Duct fitters and roofers turn up edges, flatten hems and close seams in thin sheet on site, often on a ladder with one hand on the work. They need a straight hand seamer: a one-hand tool with wide flat jaws in line with its handles. It grips the edge of the sheet, is swung to fold it, and then squeezes the fold flat.

Both ends of a fold must go in to the same depth without a rule. The tool opens by itself when the hand relaxes, and it stays shut in a pouch until the same hand frees it. It works outdoors, in rain and with gloves on, and gets dropped. On roofs it hangs from a cord. Anything the user may have to tighten takes common inch spanners.

We plan 30,000 a year. The maker is a hand-tool factory; its press dies can't fold sheet across a pierced opening.

| Need | Target or limit |
|---|---|
| Width folded in one bite | 70 mm or more |
| Fold depth | up to 1 in, in steps of 1/4 in |
| Sheet | mild steel up to 0.6 mm, over the full jaw width |
| Force at the middle of the nearly shut jaws, from a 300 N squeeze centred 50 mm ahead of the rear end | 2 kN or more, with no lasting bend |
| Empty jaws squeezed shut | faces within 0.2 mm, front edges in line within 0.3 mm |
| Opening at the front edges | 8 mm or more |
| Squeeze to hold the empty tool shut, same hand position | 15 N at most |
| Span over the handles there | 40 mm or more shut, 115 mm at most open |
| Size when stored | 280 x 90 x 85 mm at most |
| Mass | 0.6 kg at most |
| Pull at the handle ends that storage must resist | 100 N |
| Tether cord | 5 mm |

**Design reasoning**

**What the sheet and the hand ask for**

Folding is the light part of the job. Mild steel of 0.6 mm, bent over an 81 mm jaw, takes 250 MPa x 0.6² x 81 / 4 = 1.8 N m. The hand sits about 200 mm behind the front edge, so it swings the tool with 9 N. Holding the sheet is harder. At the shallowest depth only 6 mm is gripped, and 1.8 N m over 6 mm is a couple of 300 N trying to pry the jaws apart. Flattening a hem is harder still, and there the 2 kN governs. From 300 N that is a force ratio of 6.7, plus something for the spring and friction.

**Why one pivot is not enough**

I first try plain pliers. The jaw needs a little more than 1 in of depth, so I take 32 mm. Behind it must come a hub strong enough for the pivot and a wide curve from neck to hub, because that side of the neck is in tension. With a hub radius of 8.5 mm and a 7 mm curve, the pivot lands 48 mm behind the front edge, 32 mm from the middle of the jaw. At the full 280 mm length, the hand is 182 mm behind the pivot: 182 / 32 = 5.7, or 1.7 kN. Cutting the jaw to 25 mm gives 2.0 kN before losses, still at full length. A locking toggle gives plenty of force, but only near one set thickness, and a seam has a different number of layers at each stage.

So I use a compound linkage. Two jaws cross at a bolt, two handles turn on a rivet 25.5 mm behind it, and each handle is pinned to a jaw's tail 28 mm behind the rivet. The hand acts 124.5 mm behind the rivet, so each tail pin gets 300 x 124.5 / 28 = 1.33 kN. The tail is 53.5 mm long against 32 mm to the middle of the jaw, which makes 2.2 kN. The ratio is 7.4 in a tool 248 mm long.

The jaws open 12° in all, so the front edges part by 2 x 48 x sin 6° = 10 mm. The handles open 23.9°. A milled heel on each hub meets the other jaw there and stops the linkage well before it could flip.

**Jaws**

The neck carries 2.23 kN x 22 mm = 49 N m where the two jaws begin to overlap. A flat 5 mm blank with an 11.6 mm neck would see about 1,000 MPa. The metal has to stand on edge, so the plate, a deep rib, the hub and the tail are one drop forging in 42CrMo4, hardened to about 45 HRC. At 60,000 jaws a year the dies pay. The neck there is about 14.3 mm deep and, where the lap halves it, 5.8 mm wide, which gives roughly 250 MPa in plain bending. The front wall of the lap crosses the neck aslant, with a 3 mm fillet, so that the section thins gradually.

The plate tapers from 5 mm behind to 3 mm in front. The forging asks for 5.5° of draft, rounded corners and about 1 mm of stock where it is milled. The gripping face is ground, and the necks stand back 0.7 mm so that only the plates touch. Four vee marks on each side, 6.35 mm apart, are struck by the die. Each is 3.6 mm longer than the one in front, so the user can tell them apart. Both jaws are the same piece, turned over.

The bolt carries 2.23 + 1.33 = 3.56 kN. Its ground 7.9 mm shoulder is the bearing: 3,560 / (7.9 x 5.9) = 76 MPa on each hub. The lock nut tightens on the shoulder, which is 0.1 mm longer than the hubs are thick, so tightening can't clamp the jaws. The thread is 1/4-28 UNF, with 3/8 and 7/16 in flats.

**Handles**

Solid steel handles would also fill the inside, about 7.4 x 9.4 mm over 122 mm. That adds 67 g each and takes the tool from about 0.53 to 0.66 kg, past the mass limit. I fold a channel 10.4 mm wide from 1.5 mm C45 strip in a progressive die and harden it. One ear is set out 2.7 mm and the other 1 mm, so two equal handles interleave on the rivet. A 6 mm window crosses the back just ahead of the grip. The die can't fold across an opening, so the window is drilled after folding. The channel runs 3 mm past the tether hole, and its walls deepen there to surround it. If the steel ended ahead of the hole, only polypropylene would keep the tool from dropping on someone below. The hole is 7.5 mm wide in the steel and cuts into the bends, so it is drilled after folding too. Each handle leans inward by 1.5°, which takes about 6 mm off the open span.

**Opening and storing**

A torsion spring sits round the rivet on a steel bush, with one leg in each channel. Wire of 2.3 mm, 2.5 turns of 14 mm and 35° of wind-up give about 1.2 N m when shut, or 10 N at the hand.

For storage, a stamped hook pivots on one tail pin and catches the other. It is hardened and tempered to about 45 HRC, like the jaws. The spring draws the caught pin into a seat 0.5 mm behind the hook's lip, so the hook can't swing off until the tool is squeezed. A wave washer gives enough drag to park it in either place.

**Grips**

A hard polypropylene core is moulded onto each plated handle and into eight holes in its walls, and an elastomer skin, 2 mm thick over the back, goes over it. The bare end of the core lines the tether hole down to 6 mm, so that the cord doesn't rub on a steel edge. The thumb rests ahead of a horn and the palm behind it. The grips are still about 11 mm apart when the jaws shut, so the jaws always meet first.

The steel pieces that we make are nickel plated, except for the spring, which is phosphated. Nut and washers are bought.

**Assembly**

The jaws are oiled, laid together and bolted. Bush and spring go between the ears of one moulded handle, the second handle is interleaved, and the rivet is passed through and upset. Held shut, the handles slide over the jaw tangs. One tail pin goes in with latch and washers, then the other, and both are upset.

**Check against the brief**

- Width: met, 81 mm, of which about 75 mm is straight edge.
- Depth: met, marks to 25.4 mm on a 32 mm jaw.
- Sheet: folding and holding met by calculation; flattening a hem over the full width isn't shown. The force that it needs has to be worked out against the 2.1 kN, then tested.
- Force: not surely met. Of 2.2 kN, the spring and oiled joints leave about 2.1 kN, but that margin of 5% rests on an assumed friction of 0.1; to be tested. If it falls short, the tail pins must move nearer the rivet.
- No lasting bend: to be tested. With the sheet under one half of the jaws, 2.2 kN x 20 mm also twists the neck, and I expect little margin there. The edge of the handle's window also comes close to yield if the whole squeeze is on the butt. Before release I have to work out both stresses, notches included, and deepen the neck or thicken the handle's strip if they fail; a smaller window would still cut right across the back.
- Faces and edges: nominally flush when squeezed. Bolt play allows 0.1 mm between the edges; flatness after hardening and the scatter of the forged edges are to be tested. Forgings usually scatter by more than the 0.2 mm then left, so the front edges must be ground to their distance from the bolt hole, which isn't in the model yet.
- Opening: met, 10 mm.
- Holding force: met, 10 N shut and about 3 N open.
- Span: met, 50 mm shut and 101 mm open. At the butts it is 114 mm open, so a small hand starts further forward.
- Stored size: met, 248 x 81 x about 76 mm.
- Mass: met on an estimate of 0.53 kg.
- Pull when stored: met by calculation. 100 N at the butts and the spring put about 0.67 kN on the hook. That is some 610 MPa in its 5.1 x 1.5 mm section in plain bending, and up to 900 MPa on the inside of its curve, while untreated C45 yields at about 350 MPa. Hardened and tempered to about 45 HRC, the hook yields above 1,100 MPa; to be tested.
- Tether: the 6 mm hole takes the cord, and the steel of the channel surrounds it; its strength in a fall is to be tested.
- Gloves and drops: not shown. Freeing the hook with one gloved hand, and a fall onto jaws or latch, are to be tried; the hook's tab must grow if a glove slips off it.

Two points stay open. Latched and let go, the jaws stand about 1 mm apart in front, because the pin has to sink into its seat; the buyer has yet to say whether that is shut enough. The joints are not sealed, so they need oil, which rain washes out. Whether users will oil them, or seals must be added, is also to be asked.

design.py (build123d, millimetres) builds the pieces and their assembly, and ends with product, the parts list, where each made piece names the folder of its shop programs. Its other words: bodies: what moves as one, the first standing still; joins: how the copies of a body hold; joints: a tree, each at 0 in the pose drawn; after: joints that move first; holds_by: the pair that keeps a setting, or hand, or load; flexible: thin and springy; stops: copies that meet at the end of a range; loops: pins that close a linkage; springs: their two ends; order: each copy with the way it comes from, and how far; show: about six seconds of the product at work; stands: false if it is held, hung or bolted down; set: formed after fitting; yearly: how many are made in a year; spec: the ratings, loads, sizes and flows of such a product.

FILE: design.py
"""Straight 3 inch hand seamer with a crossing compound linkage, shut and latched.

In every piece but the spring and the nut X runs from the jaws to the butts, Y toward the near handle and Z along the pins, toward the latch.
"""
from functools import cache
from math import cos, radians, sin, tan

from build123d import *


# Linkage
LENGTH = 248
BOLT_X, PIVOT_X = 48, 73.5  # from the jaws' front edge
PIN_X = 28  # tail pins, from the pivot rivet
PIN_Y = 13
BOLT_HOLE, PIN_HOLE, PLAY = 8, 4.5, 0.1
JAW_OPEN, HANDLE_OPEN, LATCH_OPEN = 12, 23.9, 15.2  # degrees; the front edges part by 10

# Jaw, from the middle of its front edge
JAW_W, JAW_D = 81, 32
JAW_FRONT_T, JAW_REAR_T, NECK_RELIEF = 3, 5, 0.7  # the necks stand back, so that only the plates touch
THROAT_R, THROAT_ANGLE = 7, 30  # the side of the neck that is in tension runs into the hub in one wide curve
FRONT_R, REAR_R, NECK_R, EDGE_R = 3, 2, 2.5, 0.8
MARKS, MARK_PITCH, MARK_FIRST, MARK_GROWTH = 4, 6.35, 5.5, 3.6
MARK_W, MARK_ROOT, MARK_DEPTH = 2.6, 0.5, 0.9
NECK_X, NECK_W, HUB_W, HUB_R, TANG_W, TANG_R = 36, 11.6, 11.8, 8.5, 7, 4.7
HUB, EYE = (BOLT_X, 0), (PIVOT_X + PIN_X, -PIN_Y)
RIB_FLAT, RIB_FLANK, TAIL_FLAT, TAIL_FLANK, RIDGE_R, BLEND_R = 4.6, 30, 3.6, 36, 1.5, 2
RIB_FRONT, RIB_H, RIB_R, PEAK_R = (-1, 4.8), 19, 150, 10
RIB_SLOPES = 7, 25, -38  # of its ridge: in front, over the neck and behind the peak
TAIL_FROM, TAIL_END, TAIL_TIP, TAIL_IN, TAIL_OUT = 59.5, 83, 90, 9.5, 21.5
TAIL_ANGLE, TIP_ANGLE, CROTCH_R, BEVEL_X, BEVEL_ANGLE = 54, 45, 4, 56, 52
LAP_AT, LAP_ANGLE, LAP_FILLET = 12.5, 145, 3  # the lap's front wall crosses the neck aslant, so that it thins gradually
HEEL, HEEL_ANGLE, STOP_Y, STOP_RELIEF = 11, 24, 6, 15  # the milled back of each hub stops against the other tail
SHOULDER, SHOULDER_ANGLE = (72, -7), -40  # where the tang begins
DRAFT, HEEL_DRAFT, STOCK, PARTING_Y = 5.5, 15, 1, 1.5  # of the forging
PARTING = [(-30, PARTING_Y, NECK_W), (NECK_X, PARTING_Y, NECK_W), (41, PARTING_Y, 15), (51, PARTING_Y, 15),  # x, y, width as forged
           (65, -PIN_Y, 14), (84, -PIN_Y, 14), (92, -PIN_Y, 9.5), (135, -PIN_Y, 9.5)]
BEYOND = 25  # far enough for a cut to leave the metal

# Handle, from its pivot hole; outlines are corners (x, y, radius)
SHEET, BEND_R, CHANNEL_W = 1.5, 2.25, 10.4
TOE_IN = 1.5  # degrees that each handle leans toward the other, so that one hand spans the open grips
PIN = tuple(Vector(PIN_X, PIN_Y).rotate(Axis.Z, TOE_IN))[:2]
BACK_FROM, BACK_TO, BACK_Y = 16, 167, 24.5  # the steel runs on into the butt, past the tether hole
NOSE_X, NOSE_Y, EAR_X, EAR_Y, EDGE_Y = -10.8, 2.5, -4.5, 8, 2.5
TAPER_FROM, TAPER_TO = (45.5, 11.4), (152, 15.5)  # the walls keep their full depth past the window, and taper inside the grip
RIM_FROM, RIM_Y = 155, 13.2  # behind the taper they deepen again, to surround the tether hole
HOLLOW_TO = 150  # the moulds' slide has to draw out forward, so it ends within the taper
KEYS, KEY_X, KEY_Y, KEY_PITCH, KEY_D = 4, 52, 16.2, 7, 3  # holes in both walls, which the grip is moulded into
KEY_HOLES = [(KEY_X + k * KEY_PITCH, KEY_Y) for k in range(KEYS)]
WALL = [(BACK_FROM, BACK_Y, 0), (BACK_FROM, 19, 3.5), (3, EAR_Y, 5), (EAR_X, EAR_Y, 3), (NOSE_X, NOSE_Y, 2),
        (NOSE_X, -NOSE_Y, 2), (EAR_X, -EAR_Y, 3), (9, -EAR_Y, 2), (17.5, 1.5, 6),
        (24.5, EDGE_Y, 10), (39.5, EDGE_Y, 4), (*TAPER_FROM, 8), (*TAPER_TO, 3),
        (RIM_FROM, RIM_Y, 3), (BACK_TO, RIM_Y, 5), (BACK_TO, BACK_Y, 0)]
JOGGLE_AT, JOGGLE_SLANT = 22.5, 30
JOGGLES = {1: (2.7, 20), -1: (1, 15)}  # side: how far its ear is set out, and at what angle; so two equal handles interleave
WINDOW_X, WINDOW_D = 34, 6  # the die can't fold across an opening, so it is drilled from side to side afterwards
EARS_IN, EARS_OUT = CHANNEL_W + 2 * (JOGGLES[-1][0] - SHEET), CHANNEL_W + 2 * JOGGLES[1][0]

# Grip, from the handle's pivot hole. A side view's corners are (x, y, radius, and their shift in x and y
# from the middle out to FACET_W); a plan's are (x, half width, radius)
HORN_X, SEAM_X, BUTT_X, END_X = 67.5, 136, 161.5, LENGTH - PIVOT_X - 0.5
GRIP_IN, BUTT_IN, GRIP_OUT, LIP_Y, HORN_Y = 7.5, 11.5, 28.5, 34, 38.5  # the grips stay apart under a full squeeze
GRIP_W, BUTT_W, HORN_W, CROWN_W, FACET_W = 19.4, 25, 15.4, 11.6, 26
CROWN = 0.35, 0.12  # the share of the shift at the edge of the middle band
FLANK_R, SEAM_R, MOULD_DRAFT = 1.5, (1, 0.4), 1
GRIP_SIDE = [(33.5, LIP_Y, 2, 4, -4), (39.5, LIP_Y, 5, 4, -4), (47, GRIP_OUT, 7, 2.5, -4), (BUTT_X, GRIP_OUT, 18, 0, -3.5),
             (END_X, 23.5, 2, -0.6, -3), (END_X, 14, 2, -0.6, 2), (BUTT_X, BUTT_IN, 18, 0, 3), (128, BUTT_IN, 100, 0, 3),
             (80, GRIP_IN, 150, 0, 3), (45, GRIP_IN, 2, 1.5, 3)]
GRIP_PLAN = [(32, 7.5, 0), (44.5, GRIP_W / 2, 8), (98.5, GRIP_W / 2, 30), (113.5, BUTT_W / 2, 40), (165, BUTT_W / 2, 11), (END_X + 1, 5.6, 0)]
HORN_SIDE = [(48, 20, 2, 0, -1.5), (48, 27, 2, 0, -4), (57.5, 29.1, 10, -1, -4), (HORN_X, HORN_Y, 2, -1, -4),
             (73, HORN_Y, 2, -2.5, -4), (74.5, 29.1, 5, -2.5, -4), (84, 27, 2, -2.5, -4), (84, 20, 2, -2.5, -1.5)]
HORN_PLAN = [(46, 9.3, 0), (57, 9.3, 20), (74, HORN_W / 2, 20), (85, HORN_W / 2, 0)]

# Grip core, likewise: its sleeve, which backs the lip, the fins in the horn, and the butt's pockets and tether hole
SKIN, SLEEVE_W, SLEEVE_REAR_W = 2, 15.4, 18
SLEEVE_OUT = GRIP_OUT - SKIN
SLEEVE_SIDE = [(36.5, LIP_Y - SKIN, 0.6, 3, -4), (39.7, LIP_Y - SKIN, 1, 1.5, -4), (46.5, SLEEVE_OUT, 3, 1, -4),
               (SEAM_X + 1, SLEEVE_OUT, 0.5, 0, -4), (SEAM_X + 1, 13.2, 0.5, 0, 2.5), (46.4, 9.3, 0.5, 2, 2.5)]
SLEEVE_PLAN = [(35, 6.4, 0), (47, SLEEVE_W / 2, 8), (99, SLEEVE_W / 2, 30), (114, SLEEVE_REAR_W / 2, 40), (END_X, SLEEVE_REAR_W / 2, 0)]
FINS, FIN_T, FIN_W = [(63, 31.5), (69, 35.5)], 2.5, 11
TETHER_AT, TETHER_D, TETHER_DRILL = (160, 19), 6, 7.5  # drilled wider through the steel, so that the core lines it
POCKET = [(SEAM_X + 2.5, 15.8, 2), (END_X - 3, 15.4, 3.5), (END_X - 3, 23, 3.5), (SEAM_X + 2.5, 23.5, 2)]

# Latch, from its pivot hole
LATCH_T, LATCH_R, LATCH_BEND_R = 1.5, 5, 2.25
POST_D, POST_HOLE = 5.2, 5.4
TAB_ANGLE, TAB_FROM, TAB_TO, TAB_H = 52, 8.6, 17.4, 3.2  # the bend starts on a line through the hole, square to TAB_ANGLE
TAB = [(TAB_FROM, 0, 0), (TAB_FROM + 3, TAB_H, 2), (TAB_TO, TAB_H, 2), (TAB_TO, 0, 0)]
# The hook, from the post as the shut jaws hold it. Its lip passes the post by 0.35; let go, the spring draws the post
# into a seat 0.5 behind the lip; under a hard squeeze it has 1.4 of room the other way
HOOK = [(7.7, 3.5, 4), (7.7, -8.3, 7.5), (-3, -8.3, 3), (-3, -2.3, 1), (POST_D / 2, -5, POST_D / 2), (POST_D / 2, 3.6, 2), (-4, 4.7, 1.5)]

# Fasteners and spring
THREAD, PITCH = IN / 4, IN / 28  # 1/4-28 UNF
END_PLAY = 0.1  # of the jaws: the nut is tightened on the bolt's ground shoulder, which is so much longer
BOLT_AF, BOLT_HEAD_H, BOLT_L, BOLT_PLAIN = 3 * IN / 8, 2.2, 19.2, HUB_W + END_PLAY
RELIEF_D, THREAD_FROM = 5.1, BOLT_PLAIN + 2  # a groove between shoulder and thread
NUT_AF, NUT_H, FLANGE_D, FLANGE_T, FLANGE_ANGLE = 11.1, 6, 15, 1.1, 15  # hex flange nut, ASME B18.2.2
LATCH_WASHER, WAVE_WASHER = (5.3, 10, 1), (5.3, 9.5, 0.25)  # bore, outside, thickness
WAVE_FREE, WAVE_H, WAVE_PRESS = 1.3, 0.8, 0.1  # it is fitted at half of its travel, and drawn a little into latch and head
HEAD_D, HEAD_H, HEAD_R, UPSET_D, UPSET_H = 7, 1.6, 0.8, 5.6, 2.2
TENON_D = 3.6  # a rivet's tail, which is upset against the end of the shank and so can't pinch the joint
POST_L = LATCH_WASHER[2] + LATCH_T + WAVE_H
WIRE, COIL_R, TURNS, COIL_PITCH, PRELOAD = 2.3, 7, 2.5, 2.4, 35  # PRELOAD: degrees wound up when shut
CRANK_X, KNEE_X, KNEE_Y, KNEE_R = 6, 32, 4.5, 5  # each leg is cranked to the middle of the channel and passes under the tang
TIP_X = 48  # its tip bears on the flat of the back
TIP_Y = BACK_Y - SHEET - WIRE / 3 - TIP_X * tan(radians(TOE_IN))
BUSH_D, BUSH_L, BUSH_R = 10, EARS_IN - 2 * PLAY, 0.5


def polar(r, angle, about=(0, 0)):
    return about[0] + r * cos(radians(angle)), about[1] + r * sin(radians(angle))


def outline(corners):
    """A face through corners (x, y, radius)."""
    points, ends = [Vector(x, y) for x, y, _ in corners], []
    with BuildSketch() as sketch:
        with BuildLine():
            for before, point, after, (_, _, r) in zip(points[-1:] + points, points, points[1:] + points, corners):
                u, v = (before - point).normalized(), (after - point).normalized()
                leg = r / tan(radians(u.get_angle(v) / 2))
                ends.append((point + u * leg, point + v * leg))
                if r:
                    TangentArc(ends[-1], tangent=-u)
            for (_, start), (end, _) in zip(ends, ends[1:] + ends):
                Line(start, end)
        make_face()
    return sketch.face()


def nearest(shapes, *point):
    return shapes.sort_by_distance(point)[0]


def both_sides(half):
    return [(x, -y, r) for x, y, r in half] + half[::-1]


def on_flat(angle, y):
    """The point at height y on a flat that faces along angle, as far from the jaw bolt as the heel."""
    return BOLT_X + (HEEL - y * sin(radians(angle))) / cos(radians(angle)), y


def lap_edge():
    """The lap's walls: in front the one across the neck, behind the flat that the other heel meets."""
    neck, corner = polar(LAP_AT, LAP_ANGLE, HUB), on_flat(JAW_OPEN - HEEL_ANGLE, -STOP_Y)
    return [polar(BEYOND, LAP_ANGLE - 90, neck), polar(LAP_AT, LAP_ANGLE + 90, neck),
            on_flat(JAW_OPEN - HEEL_ANGLE, -BEYOND), corner, polar(HEEL, STOP_RELIEF, corner)]


def ridge(flat, flank, depth):
    """The section of rib and tail: a flat on x = 0, and flanks that spread toward -x."""
    return both_sides([(-depth, flat / 2 + depth * tan(radians(flank)), 0), (0, flat / 2, RIDGE_R)])


def along_rib(*above):
    """The rib's ridge, swept from the front edge up over the hub; with corners above it, the air on it."""
    front, neck, rear = RIB_SLOPES
    with BuildPart() as rib:
        with BuildLine():
            rise = JernArc(RIB_FRONT, polar(1, front), RIB_R, neck - front)
            peak = JernArc(rise @ 1, rise % 1, PEAK_R, rear - neck)
            PolarLine(peak @ 1, RIB_H, rear)
        with BuildSketch(Plane(RIB_FRONT, x_dir=polar(1, front + 90), z_dir=polar(1, front))):
            add(outline([*ridge(RIB_FLAT, RIB_FLANK, PEAK_R - 0.3), *above]))
        sweep()
    return rib.part


def jaw_plate():
    """The plate and its rib as forged, lying with the gripping face on z = 0."""
    half, root, slope = JAW_W / 2, NECK_W / 2, (JAW_REAR_T - JAW_FRONT_T) / JAW_D
    places = [MARK_PITCH * (k + 1) for k in range(MARKS)]
    notches = [corner for x in places for corner in
               ((x - MARK_W / 2, half, REAR_R), (x, half - MARK_DEPTH, MARK_ROOT), (x + MARK_W / 2, half, REAR_R))]
    top = Plane((0, 0, JAW_FRONT_T), x_dir=(1, 0, slope), z_dir=(-slope, 0, 1))
    with BuildPart() as marks:
        for k, x in enumerate(places):
            for level, width in ((-MARK_DEPTH, MARK_ROOT), (MARK_DEPTH, 2 * MARK_W - MARK_ROOT)):
                with BuildSketch(top.offset(level)), Locations((x, half)):
                    Rectangle(width, 2 * (MARK_FIRST + k * MARK_GROWTH) - MARK_W + width)
            loft(ruled=True)
        mirror(about=Plane.XZ)
    with BuildPart() as back:
        with BuildSketch(top), Locations((-0.2, 0)):
            Rectangle(NECK_X + 0.4, JAW_W + 1, align=(Align.MIN, Align.CENTER))
        extrude(amount=-2 * JAW_REAR_T)
        add(along_rib(), rotation=(90, 0, 0))
        fillet([face.edges().sort_by(lambda e: abs(e.center().Y))[0] for face in back.faces().filter_by(top).sort_by(Axis.Z)[-2:]], BLEND_R)
    with BuildPart() as plate:
        with BuildSketch(Plane.XY.offset(PARTING_Y)):
            add(outline(both_sides([(0, half, FRONT_R), *notches, (JAW_D, half, REAR_R), (JAW_D, root, NECK_R), (BOLT_X, root, 0)])))
        extrude(amount=RIB_H - JAW_FRONT_T, taper=DRAFT)
        mirror(about=Plane.XY.offset(PARTING_Y))
        split(bisect_by=Plane.XY.offset(-STOCK))
        split(bisect_by=Plane.YZ.offset(NECK_X), keep=Keep.BOTTOM)
        add(back.part, mode=Mode.INTERSECT)
        fillet(nearest(plate.edges(), 0, half / 2, JAW_FRONT_T), EDGE_R)  # runs on all round the back
        with BuildSketch(Plane.XZ):  # the relief begins at the rear edge
            ramp = [(JAW_D + y / tan(radians(THROAT_ANGLE)), y, r) for y, r in ((-2 * STOCK, 0), (NECK_RELIEF, REAR_R))]
            add(outline([*ramp, (BOLT_X, NECK_RELIEF, 0), (BOLT_X, -2 * STOCK, 0)]))
        extrude(amount=JAW_W, both=True, mode=Mode.SUBTRACT)
        add(marks.part, mode=Mode.SUBTRACT)
    return plate.part


def jaw_tail():
    """The ridge of the tail, sloped and bevelled in front and pointed behind."""
    x, z = polar(HUB_W, 180 - TIP_ANGLE, (TAIL_TIP, 0))
    bevel = [(BEVEL_X + (z - STOCK) / tan(radians(BEVEL_ANGLE)), z, 0), (BEVEL_X, STOCK, 0), (BOLT_X, STOCK, 0)]
    with BuildPart() as tail:
        with BuildSketch(Plane.XZ.offset(PIN_Y)):
            add(outline([(BOLT_X, -z, 0), (x, -z, 0), (TAIL_TIP, 0, RIDGE_R), (x, z, 0), *bevel]))
        extrude(amount=TAIL_OUT - PIN_Y + 1, taper=DRAFT)
        with BuildSketch(Plane((BOLT_X, -TAIL_OUT), x_dir=(0, -1, 0), z_dir=(1, 0, 0))):
            add(outline(ridge(TAIL_FLAT, TAIL_FLANK, TAIL_OUT)))
        extrude(amount=TAIL_TIP, mode=Mode.INTERSECT)
        split(bisect_by=Plane((TAIL_FROM, -TAIL_OUT), z_dir=polar(1, 90 - TAIL_ANGLE)))
        fillet([nearest(tail.edges(), end, -TAIL_OUT) for end in (TAIL_FROM, TAIL_TIP)], EDGE_R)
    return tail.part


def jaw_lever():
    """Neck, hub, tail and tang as forged."""
    buried = -PIN_Y - 1
    slope = [(TAIL_FROM - (TAIL_OUT + y) / tan(radians(TAIL_ANGLE)), y, 0) for y in (NECK_RELIEF, buried)]
    tang = [(TAIL_END, buried, 0), (TAIL_END + 2, -PIN_Y - TANG_R, 0), (*polar(TANG_R, -90, EYE), 0),
            (*polar(TANG_R, 94, EYE), 0), (TAIL_END, -TAIL_IN, 2 * TANG_R)]
    pad = on_flat(HEEL_ANGLE, 0)  # above it the heel has stock to mill
    heel = [(*on_flat(HEEL_ANGLE, -TAIL_IN), CROTCH_R), (*pad, 0), (*polar(BEYOND, 90 + HEEL_DRAFT, pad), 0)]
    with BuildPart() as drafted:
        for x, y, width in PARTING:
            with BuildSketch(Plane.YZ.offset(x)):
                add(outline(both_sides([(y + up, width / 2 - abs(up) * tan(radians(DRAFT)), 0) for up in (-BEYOND, 0, BEYOND)])))
        loft(ruled=True)
    with BuildPart() as lever:
        with BuildSketch() as side:
            add(outline([(JAW_D, NECK_RELIEF, 0), *slope, *tang, *heel, (JAW_D, RIB_H, 0)]))
            with Locations(EYE):
                Circle(TANG_R)
            with Locations(HUB):
                Circle(HUB_R)
            fillet(side.vertices().sort_by_distance(HUB)[:2], THROAT_R)
        extrude(amount=HUB_W / 2 + 2 * STOCK, both=True)
        add(along_rib((BEYOND, HUB_W, 0), (BEYOND, -HUB_W, 0)), mode=Mode.SUBTRACT)
        add(jaw_tail())
        add(drafted.part, mode=Mode.INTERSECT)
    return lever.part


def jaw_forging():
    with BuildPart() as forging:
        add(jaw_plate(), rotation=(-90, 0, 0))
        add(jaw_lever())
    return forging.part


def make_jaw():
    with BuildPart() as lap:
        with BuildSketch():
            Polygon(lap_edge(), align=None)
        extrude(amount=HUB_W)
        fillet(nearest(lap.edges(), *polar(LAP_AT, LAP_ANGLE, HUB)), LAP_FILLET)
    with BuildPart() as jaw:
        add(jaw_forging())
        Box(NECK_X, 2 * STOCK, 2 * JAW_W, align=(Align.MIN, Align.MAX, Align.CENTER), mode=Mode.SUBTRACT)  # gripping face
        add(lap.part, mode=Mode.SUBTRACT)
        with Locations(Location(on_flat(HEEL_ANGLE, 0), HEEL_ANGLE)):  # heel
            Box(HEEL, BEYOND, 2 * HUB_W, align=(Align.MIN, Align.MIN, Align.CENTER), mode=Mode.SUBTRACT)
        for side in (1, -1):  # cheeks and tang
            with BuildSketch(Plane.XY.offset(side * HUB_W / 2)), Locations((NECK_X, 0)):
                Rectangle(3 * BEYOND, 2 * BEYOND, align=(Align.MIN, Align.CENTER))
            with BuildSketch(Plane.XY.offset(side * TANG_W / 2)), Locations(Location(SHOULDER, SHOULDER_ANGLE)):
                Rectangle(2 * BEYOND, BEYOND, align=Align.MIN)
            extrude(amount=side * TANG_R, mode=Mode.SUBTRACT)
        with Locations((BOLT_X, 0)):
            Hole(BOLT_HOLE / 2)
        with Locations((PIVOT_X + PIN_X, -PIN_Y)):
            Hole(PIN_HOLE / 2)
    return jaw.part


def make_handle():
    outer_r, middle_r, wall = BEND_R + SHEET, BEND_R + SHEET / 2, (CHANNEL_W - SHEET) / 2
    with BuildPart() as handle:
        for side, (step, angle) in JOGGLES.items():  # walls
            start = JOGGLE_AT - middle_r * tan(radians(angle / 2))
            with BuildSketch(Plane.XZ.rotated((0, 0, JOGGLE_SLANT))):
                with BuildLine():
                    FilletPolyline((LENGTH, side * wall), (start, side * wall), (start - step / tan(radians(angle)), side * (wall + step)),
                                   (-JOGGLE_AT, side * (wall + step)), radius=middle_r)
                    offset(amount=SHEET / 2)
                make_face()
            extrude(amount=BACK_TO, both=True)
        extrude(outline(WALL), EARS_OUT, both=True, mode=Mode.INTERSECT)
        split(bisect_by=Plane.XZ.offset(outer_r - BACK_Y))
        with BuildSketch(Plane.YZ.offset(BACK_FROM)):  # back
            RectangleRounded(2 * BACK_Y, CHANNEL_W, outer_r)
            offset(amount=-SHEET, mode=Mode.SUBTRACT)
            split(bisect_by=Plane.YZ.offset(BACK_Y - outer_r))
        extrude(amount=BACK_TO - BACK_FROM)
        with Locations((WINDOW_X, BACK_Y)):
            Hole(WINDOW_D / 2)
        with Locations(TETHER_AT):
            Hole(TETHER_DRILL / 2)
        with Locations((0, 0), PIN):
            Hole(PIN_HOLE / 2)
        with Locations(KEY_HOLES):
            Hole(KEY_D / 2)
    return handle.part


def channel(inset=0):
    """The handle behind its ears as a solid bar or, one sheet further in, the room that a slide keeps hollow in the moulds."""
    with BuildPart() as bar:
        with BuildSketch(Plane.YZ.offset(BACK_FROM)):
            RectangleRounded(2 * (BACK_Y - inset), CHANNEL_W - 2 * inset, BEND_R + SHEET - inset)
        extrude(amount=HOLLOW_TO - BACK_FROM)
        extrude(outline(WALL), CHANNEL_W, both=True, mode=Mode.INTERSECT)
    return bar.part


def faceted(side, plan, radius=0):
    """A grip's body: a crowned band along its middle, a sloping facet to each side of it, and flanks that follow the plan."""
    def section(z, fx, fy):
        return Pos(0, 0, z) * outline([(x + fx * dx, y + fy * dy, r) for x, y, r, dx, dy in side])

    with BuildPart() as body:
        loft([section(CROWN_W / 2, *CROWN), section(FACET_W / 2, 1, 1)])
        with BuildSketch(Plane.XZ):
            add(outline(both_sides(plan)))
        extrude(amount=-2 * BACK_Y, mode=Mode.INTERSECT)
        if radius:
            fillet(body.edges().filter_by(Axis.Y, reverse=True).sort_by(Axis.Z)[-1], radius)
        mirror(about=Plane.XY)
        loft([section(-CROWN_W / 2, *CROWN), section(0, 0, 0), section(CROWN_W / 2, *CROWN)])
    return body.part

@cache
def grip_outside():
    """The grip as the hand meets it, parted at the seam into skin and butt."""
    with BuildPart() as whole:
        add(faceted(GRIP_SIDE, GRIP_PLAN, FLANK_R))
        add(faceted(HORN_SIDE, HORN_PLAN, FLANK_R))
    with BuildPart() as behind:
        with BuildSketch(Plane.XZ):
            add(outline([(SEAM_X, 0, 0), *both_sides([(*polar(FACET_W, 90 - MOULD_DRAFT, (SEAM_X, 0)), 0), (LENGTH, FACET_W, 0)])]))
        extrude(amount=-2 * BACK_Y)
    parts = []
    for mode, radius in zip((Mode.SUBTRACT, Mode.INTERSECT), SEAM_R):
        with BuildPart() as part:
            add(whole.part)
            add(behind.part, mode=mode)
            fillet(part.edges().filter_by(lambda e: abs(e.center().X - SEAM_X) < 0.3 and abs(e.center().Z) > 0.1), radius)
        parts.append(part.part)
    return parts


def sleeve():
    """The part of the core that lies under the skin."""
    with BuildPart() as part:
        add(faceted(SLEEVE_SIDE, SLEEVE_PLAN))
        with BuildSketch():
            for x, y in FINS:
                with Locations((x, SLEEVE_OUT)):
                    SlotOverall(2 * (y - SLEEVE_OUT), FIN_T, rotation=90)
        extrude(amount=FIN_W / 2, both=True, taper=MOULD_DRAFT)
    return part.part

def core_body():
    with BuildPart() as core:
        add([sleeve(), grip_outside()[1]])
        for side in (1, -1):
            with BuildSketch(Plane.XY.offset(side * SLEEVE_W / 2)):
                add(outline(POCKET))
            extrude(amount=side * BUTT_W / 4, taper=-MOULD_DRAFT, mode=Mode.SUBTRACT)
        with BuildSketch(), Locations(TETHER_AT):
            Circle(TETHER_D / 2)
        extrude(amount=BUTT_W / 2, both=True, taper=-MOULD_DRAFT, mode=Mode.SUBTRACT)
    return core.part


def make_grip_core():
    with BuildPart() as core:
        add(core_body())
        add([make_handle(), channel(SHEET)], mode=Mode.SUBTRACT)
    return core.part


def make_grip():
    with BuildPart() as grip:
        add(grip_outside()[0])
        add(sleeve(), mode=Mode.SUBTRACT)
        add(channel(), mode=Mode.SUBTRACT)
    return grip.part


def on_tab(across, along):
    """A point of the latch, across the tab's bend and along it."""
    return polar(along, TAB_ANGLE - 90, polar(across, TAB_ANGLE))


def latch_plate():
    """The flat of the latch, from one end of the tab's bend round hook and eye to the other."""
    hook = [(x, y - 2 * PIN_Y, r) for x, y, r in HOOK]
    eye = [(x, LATCH_R, LATCH_R - 0.2) for x in (-LATCH_R, LATCH_R)]
    return [(*on_tab(0, TAB_TO), 0), *hook, *eye, (*on_tab(-LATCH_T, TAB_FROM), LATCH_T / 3), (*on_tab(0, TAB_FROM), 0)]


def make_latch():
    outer_r = LATCH_BEND_R + LATCH_T
    root = Plane((0, 0), x_dir=on_tab(0, 1), z_dir=on_tab(-1, 0))
    with BuildPart() as latch:
        with BuildSketch():
            add(outline(latch_plate()))
            Circle(POST_HOLE / 2, mode=Mode.SUBTRACT)
        extrude(amount=LATCH_T)
        revolve(latch.faces().filter_by(root), Axis(root.from_local_coords((0, outer_r)), -root.x_dir), -90)
        with BuildSketch(root.offset(-outer_r)), Locations((0, outer_r)):
            add(outline(TAB))
        extrude(amount=LATCH_T)
    return latch.part


def turned(profile):
    """A solid about Z from corners (radius, z, corner radius)."""
    with BuildPart() as part:
        with BuildSketch(Plane.XZ):
            add(outline(profile))
        revolve(axis=Axis.Z)
    return part.part


def rivet_profile(grip, post=0):
    """A rivet as set: head, shoulder (post long, from z = 0 up), shank (grip long) and upset tenon."""
    r, end = (PIN_HOLE - PLAY) / 2, -grip - UPSET_H
    head = [(0, post + HEAD_H, 0), (HEAD_D / 2, post + HEAD_H, HEAD_R), (HEAD_D / 2, post, HEAD_R / 4)]
    shoulder = [(POST_D / 2, post, 0), (POST_D / 2, 0, 0)] if post else []
    return [*head, *shoulder, (r, 0, 0), (r, -grip, 0), (UPSET_D / 2, -grip, HEAD_R / 4), (UPSET_D / 2, end, HEAD_R), (0, end, 0)]


def make_pivot_rivet():
    return turned(rivet_profile(EARS_OUT + PLAY))


def make_tail_pin():
    return turned(rivet_profile(CHANNEL_W, POST_L))


def hexagon(af, height):
    """A hexagon on z = 0, its top corners chamfered."""
    with BuildPart() as part:
        with BuildSketch():
            RegularPolygon(af / 2, 6, major_radius=False)
        extrude(amount=height)
        Cone(af / 2 - 0.2 + height * tan(radians(60)), af / 2 - 0.2, height, align=(Align.CENTER, Align.CENTER, Align.MIN), mode=Mode.INTERSECT)
    return part.part


def make_jaw_bolt():
    with BuildPart() as bolt:
        add(hexagon(BOLT_AF, BOLT_HEAD_H))
        Cylinder((BOLT_HOLE - PLAY) / 2, BOLT_PLAIN, align=(Align.CENTER, Align.CENTER, Align.MAX))
        Cylinder(RELIEF_D / 2, THREAD_FROM, align=(Align.CENTER, Align.CENTER, Align.MAX))
        with Locations((0, 0, -THREAD_FROM)):
            Cylinder(THREAD / 2, BOLT_L - THREAD_FROM, align=(Align.CENTER, Align.CENTER, Align.MAX))
        chamfer(bolt.edges().sort_by(Axis.Z)[0], 0.6 * PITCH)
    return bolt.part


def make_lock_nut():
    with BuildPart() as nut:
        add(hexagon(NUT_AF, NUT_H))
        add(turned([(0, 0, 0), (FLANGE_D / 2, 0, 0), (FLANGE_D / 2, FLANGE_T, 0), (0, FLANGE_T + FLANGE_D / 2 * tan(radians(FLANGE_ANGLE)), 0)]))
        Hole(THREAD / 2)
        with Locations((0, 0, NUT_H - 1.5)), PolarLocations(NUT_AF / 2 + 1, 3, 90):  # the dents that pinch its thread, which is drawn round
            Sphere(1.6, mode=Mode.SUBTRACT)
    return nut.part


def make_washer(bore, outside, thickness):
    with BuildPart() as washer:
        with BuildSketch():
            Circle(outside / 2)
            Circle(bore / 2, mode=Mode.SUBTRACT)
        extrude(amount=thickness)
    return washer.part


def make_wave_washer(bore, outside, thickness):
    rise = WAVE_H + 2 * WAVE_PRESS - thickness
    bow = (outside**2 / 4 + rise**2) / (2 * rise)
    with BuildPart() as washer:
        with BuildSketch(Plane.XZ), Locations((0, rise - bow)):
            Circle(bow + thickness)
            Circle(bow, mode=Mode.SUBTRACT)
        extrude(amount=outside, both=True)
        with Locations((0, 0, -thickness)):
            add(make_washer(bore, outside, 2 * WAVE_H), mode=Mode.INTERSECT)
    return washer.part


def make_spring_bush():
    return turned([(PIN_HOLE / 2, 0, 0), (BUSH_D / 2, 0, BUSH_R), (BUSH_D / 2, BUSH_L, BUSH_R), (PIN_HOLE / 2, BUSH_L, 0)])


def spring_leg(side):
    """The corners of a leg: coil, crank, knee and tip."""
    z = -side * TURNS * COIL_PITCH / 2
    return [(side * COIL_R, 0, z), (side * COIL_R, -CRANK_X, z), (side * KNEE_Y, -KNEE_X, 0), (side * TIP_Y, -TIP_X, 0)]


def make_spring():
    height = TURNS * COIL_PITCH
    with BuildPart() as quarter:
        with BuildLine():
            Helix(COIL_PITCH, COIL_PITCH / 4, COIL_R)
        with BuildSketch(Plane.XZ), Locations((COIL_R, 0)):
            Circle(WIRE / 2)
        sweep(is_frenet=True)
    with BuildPart() as spring:
        with Locations([Location((0, 0, k * COIL_PITCH / 4 - height / 2), 90 * k) for k in range(round(4 * TURNS))]):
            add(quarter.part)
        for end, side in zip(spring.faces().filter_by(GeomType.PLANE).sort_by(Axis.X), (-1, 1)):
            with BuildLine() as leg:
                FilletPolyline(spring_leg(side), radius=KNEE_R)
            sweep(end, leg.wire())
    return spring.part


TOOL = Plane((0, 0, LENGTH), x_dir=(0, 0, -1), z_dir=(-1, 0, 0)).location
HANDLES = TOOL * Pos(PIVOT_X, 0, 0)
SIDES = [Rot(0, 0, 0), Rot(180, 0, 0)]
LEVERS = [HANDLES * side * Rot(0, 0, -TOE_IN) for side in SIDES]
POST = HANDLES * Pos(PIN_X, PIN_Y, CHANNEL_W / 2)
NUT_SEAT = TOOL * Pos(BOLT_X, 0, HUB_W / 2 - BOLT_PLAIN) * Rot(180, 0, 0)
LEFT, RIGHT, REAR = [-1, 0, 0], [1, 0, 0], [0, 0, -1]


def at(x, y, z=0):
    return [-z, -y, LENGTH - x]


if __name__ == "__main__":
    jaw, handle, core, grip, pin = make_jaw(), make_handle(), make_grip_core(), make_grip(), make_tail_pin()
    assembly = Compound(children=[
        *[TOOL * side * jaw for side in SIDES],  # Jaw
        TOOL * Pos(BOLT_X, 0, HUB_W / 2) * Rot(0, 0, 30) * make_jaw_bolt(),  # Jaw bolt-1
        NUT_SEAT * Rot(0, 0, 45) * make_lock_nut(),  # Lock nut-1
        *[place * handle for place in LEVERS],  # Handle
        HANDLES * Pos(0, 0, EARS_OUT / 2) * make_pivot_rivet(),  # Pivot rivet-1
        HANDLES * Pos(0, 0, -BUSH_L / 2) * make_spring_bush(),  # Spring bush-1
        HANDLES * Rot(0, 0, 90) * make_spring(),  # Spring-1
        *[HANDLES * Pos(PIN_X, y, CHANNEL_W / 2) * pin for y in (PIN_Y, -PIN_Y)],  # Tail pin
        POST * make_washer(*LATCH_WASHER),  # Latch washer-1
        POST * Pos(0, 0, LATCH_WASHER[2]) * make_latch(),  # Latch-1
        POST * Pos(0, 0, POST_L - WAVE_H - WAVE_PRESS) * make_wave_washer(*WAVE_WASHER),  # Wave washer-1
        *[place * core for place in LEVERS],  # Grip core
        *[place * grip for place in LEVERS],  # Grip
    ])

product = {
    "name": "Hand seamer",
    "yearly": 30000,
    "pieces": {
        "Jaw": {"folder": "jaw", "material": "alloy steel 42CrMo4", "finish": "satin plated steel"},
        "Handle": {"folder": "handle", "material": "steel C45", "finish": "satin plated steel"},
        "Latch": {"folder": "latch", "material": "steel C45", "finish": "satin plated steel"},
        "Jaw bolt": {"folder": "jaw_bolt", "material": "bolt steel 23MnB4", "finish": "nickel",
                     "threads": [{"male": True, "d": THREAD, "pitch": PITCH, "from": [0, 0, -THREAD_FROM], "to": [0, 0, -BOLT_L]}]},
        "Pivot rivet": {"folder": "pivot_rivet", "material": "alloy steel 42CrMo4", "finish": "nickel", "set": True},
        "Tail pin": {"folder": "tail_pin", "material": "alloy steel 42CrMo4", "finish": "nickel", "set": True},
        "Spring bush": {"folder": "spring_bush", "material": "cold-heading steel C10C", "finish": "nickel"},
        "Spring": {"folder": "spring", "material": "spring steel", "finish": "blackened steel"},
        "Grip core": {"folder": "grip_core", "material": "PP", "finish": "#ffbe00 plastic"},
        "Grip": {"folder": "grip", "material": "TPE", "finish": "#222224 plastic"},
        "Lock nut": {"bought": "all-metal hex flange lock nut 1/4-28 UNF", "material": "steel", "finish": "nickel",
                     "threads": [{"male": False, "d": THREAD, "pitch": PITCH, "from": [0, 0, 0], "to": [0, 0, NUT_H]}]},
        "Latch washer": {"bought": "ISO7089 M5"},
        "Wave washer": {"bought": "wave washer {} x {} x {}, free height {}".format(*WAVE_WASHER, WAVE_FREE),
                        "material": "spring steel", "finish": "blackened steel", "flexible": True},
    },
    "bodies": {
        "far handle": ["Handle-2", "Grip core-2", "Grip-2", "Tail pin-2", "Pivot rivet-1", "Spring bush-1"],
        "near handle": ["Handle-1", "Grip core-1", "Grip-1", "Tail pin-1", "Wave washer-1", "Latch washer-1"],
        "near jaw": ["Jaw-1"],
        "far jaw": ["Jaw-2"],
        "bolt": ["Jaw bolt-1", "Lock nut-1"],
        "latch": ["Latch-1"],
    },
    # The pivot rivet's shank is longer than the ears are wide, so its upset end keeps them on without clamping them
    "joins": [["Pivot rivet-1", "Handle-2", "stake"]] + [join for n in (1, 2) for join in (
        [f"Tail pin-{n}", f"Handle-{n}", "stake"], [f"Grip core-{n}", f"Handle-{n}", "overmould"], [f"Grip-{n}", f"Grip core-{n}", "overmould"])],
    "joints": [
        {"name": "handles", "type": "hinge", "on": "far handle", "moves": "near handle", "at": at(PIVOT_X, 0), "axis": LEFT,
         "range": [0, HANDLE_OPEN], "after": {"latch": LATCH_OPEN}},
        {"name": "tail", "type": "hinge", "on": "far handle", "moves": "near jaw", "at": at(PIVOT_X + PIN_X, -PIN_Y), "axis": LEFT},
        {"name": "jaws", "type": "hinge", "on": "near jaw", "moves": "far jaw", "at": at(BOLT_X, 0), "axis": LEFT},
        {"name": "bolt", "type": "hinge", "on": "far jaw", "moves": "bolt", "at": at(BOLT_X, 0), "axis": LEFT},
        {"name": "latch", "type": "hinge", "on": "near handle", "moves": "latch", "at": at(PIVOT_X + PIN_X, PIN_Y), "axis": LEFT,
         "range": [0, LATCH_OPEN], "holds_by": ["Wave washer-1", "Latch-1"]},
    ],
    "loops": [{"between": ["far jaw", "near handle"], "at": at(PIVOT_X + PIN_X, PIN_Y), "axis": LEFT}],
    "stops": [
        {"joint": "handles", "at": 0, "between": ["Jaw-1", "Jaw-2"]},
        {"joint": "handles", "at": HANDLE_OPEN, "between": ["Jaw-1", "Jaw-2"]},
        {"joint": "latch", "at": 0, "between": ["Latch-1", "Tail pin-2"]},
        {"joint": "latch", "at": LATCH_OPEN, "between": ["Latch-1", "Grip-1"]},
    ],
    "springs": [{"copy": "Spring-1", "from": ["far handle", at(PIVOT_X + TIP_X, -TIP_Y, TURNS * COIL_PITCH / 2)],
                 "to": ["near handle", at(PIVOT_X + TIP_X, TIP_Y, -TURNS * COIL_PITCH / 2)]}],
    "order": [
        {"put": ["Jaw-1"]},
        {"put": ["Jaw-2"], "from": LEFT, "travel": 90},
        {"put": ["Jaw bolt-1"], "from": LEFT, "travel": 60},
        {"put": ["Lock nut-1"], "from": RIGHT, "travel": 40},
        # Core and skin are moulded onto each handle before it is fitted
        *[{"group": f"handle {n}", "steps": [
            {"put": [f"Handle-{n}"]}, *[{"put": [f"{shot}-{n}"], "from": REAR, "travel": 140} for shot in ("Grip core", "Grip")]]} for n in (1, 2)],
        {"group": "handles", "steps": [
            {"put": ["Spring bush-1"]},
            {"put": ["Spring-1"], "from": LEFT, "travel": 15},
            {"put": ["@handle 2"], "from": [0, 2, -1], "travel": 35},
            {"put": ["@handle 1"], "from": [0, -2, -1], "travel": 35},
            {"put": ["Pivot rivet-1"], "from": LEFT, "travel": 30}]},
        {"put": ["@handles"], "from": REAR, "travel": 50},  # the coil passes between the tangs
        {"group": "latch", "steps": [
            {"put": ["Tail pin-1"]},
            *[{"put": [copy], "from": RIGHT, "travel": 25} for copy in ("Wave washer-1", "Latch-1", "Latch washer-1")]]},
        {"put": ["@latch"], "from": LEFT, "travel": 55},
        {"put": ["Tail pin-2"], "from": LEFT, "travel": 55},
    ],
    "show": [
        {"move": {"latch": LATCH_OPEN}, "seconds": 0.7},
        *[{"move": {"handles": angle}, "seconds": 1.2} for angle in (HANDLE_OPEN, 0, HANDLE_OPEN, 0)],
        {"move": {"latch": 0}, "seconds": 0.7},
    ],
    "stands": False,
    "spec": {
        "size": [JAW_W, None, LENGTH],
        "work": [{"drive": "handles", "by": "hand", "out": "jaws", "travel": JAW_OPEN, "newtons": 2000 * (BOLT_X - JAW_D / 2)}],
        "loads": [{"joint": "handles", "newtons": 300}],  # a squeeze; the latch is meant for a pull of 100
    },
}
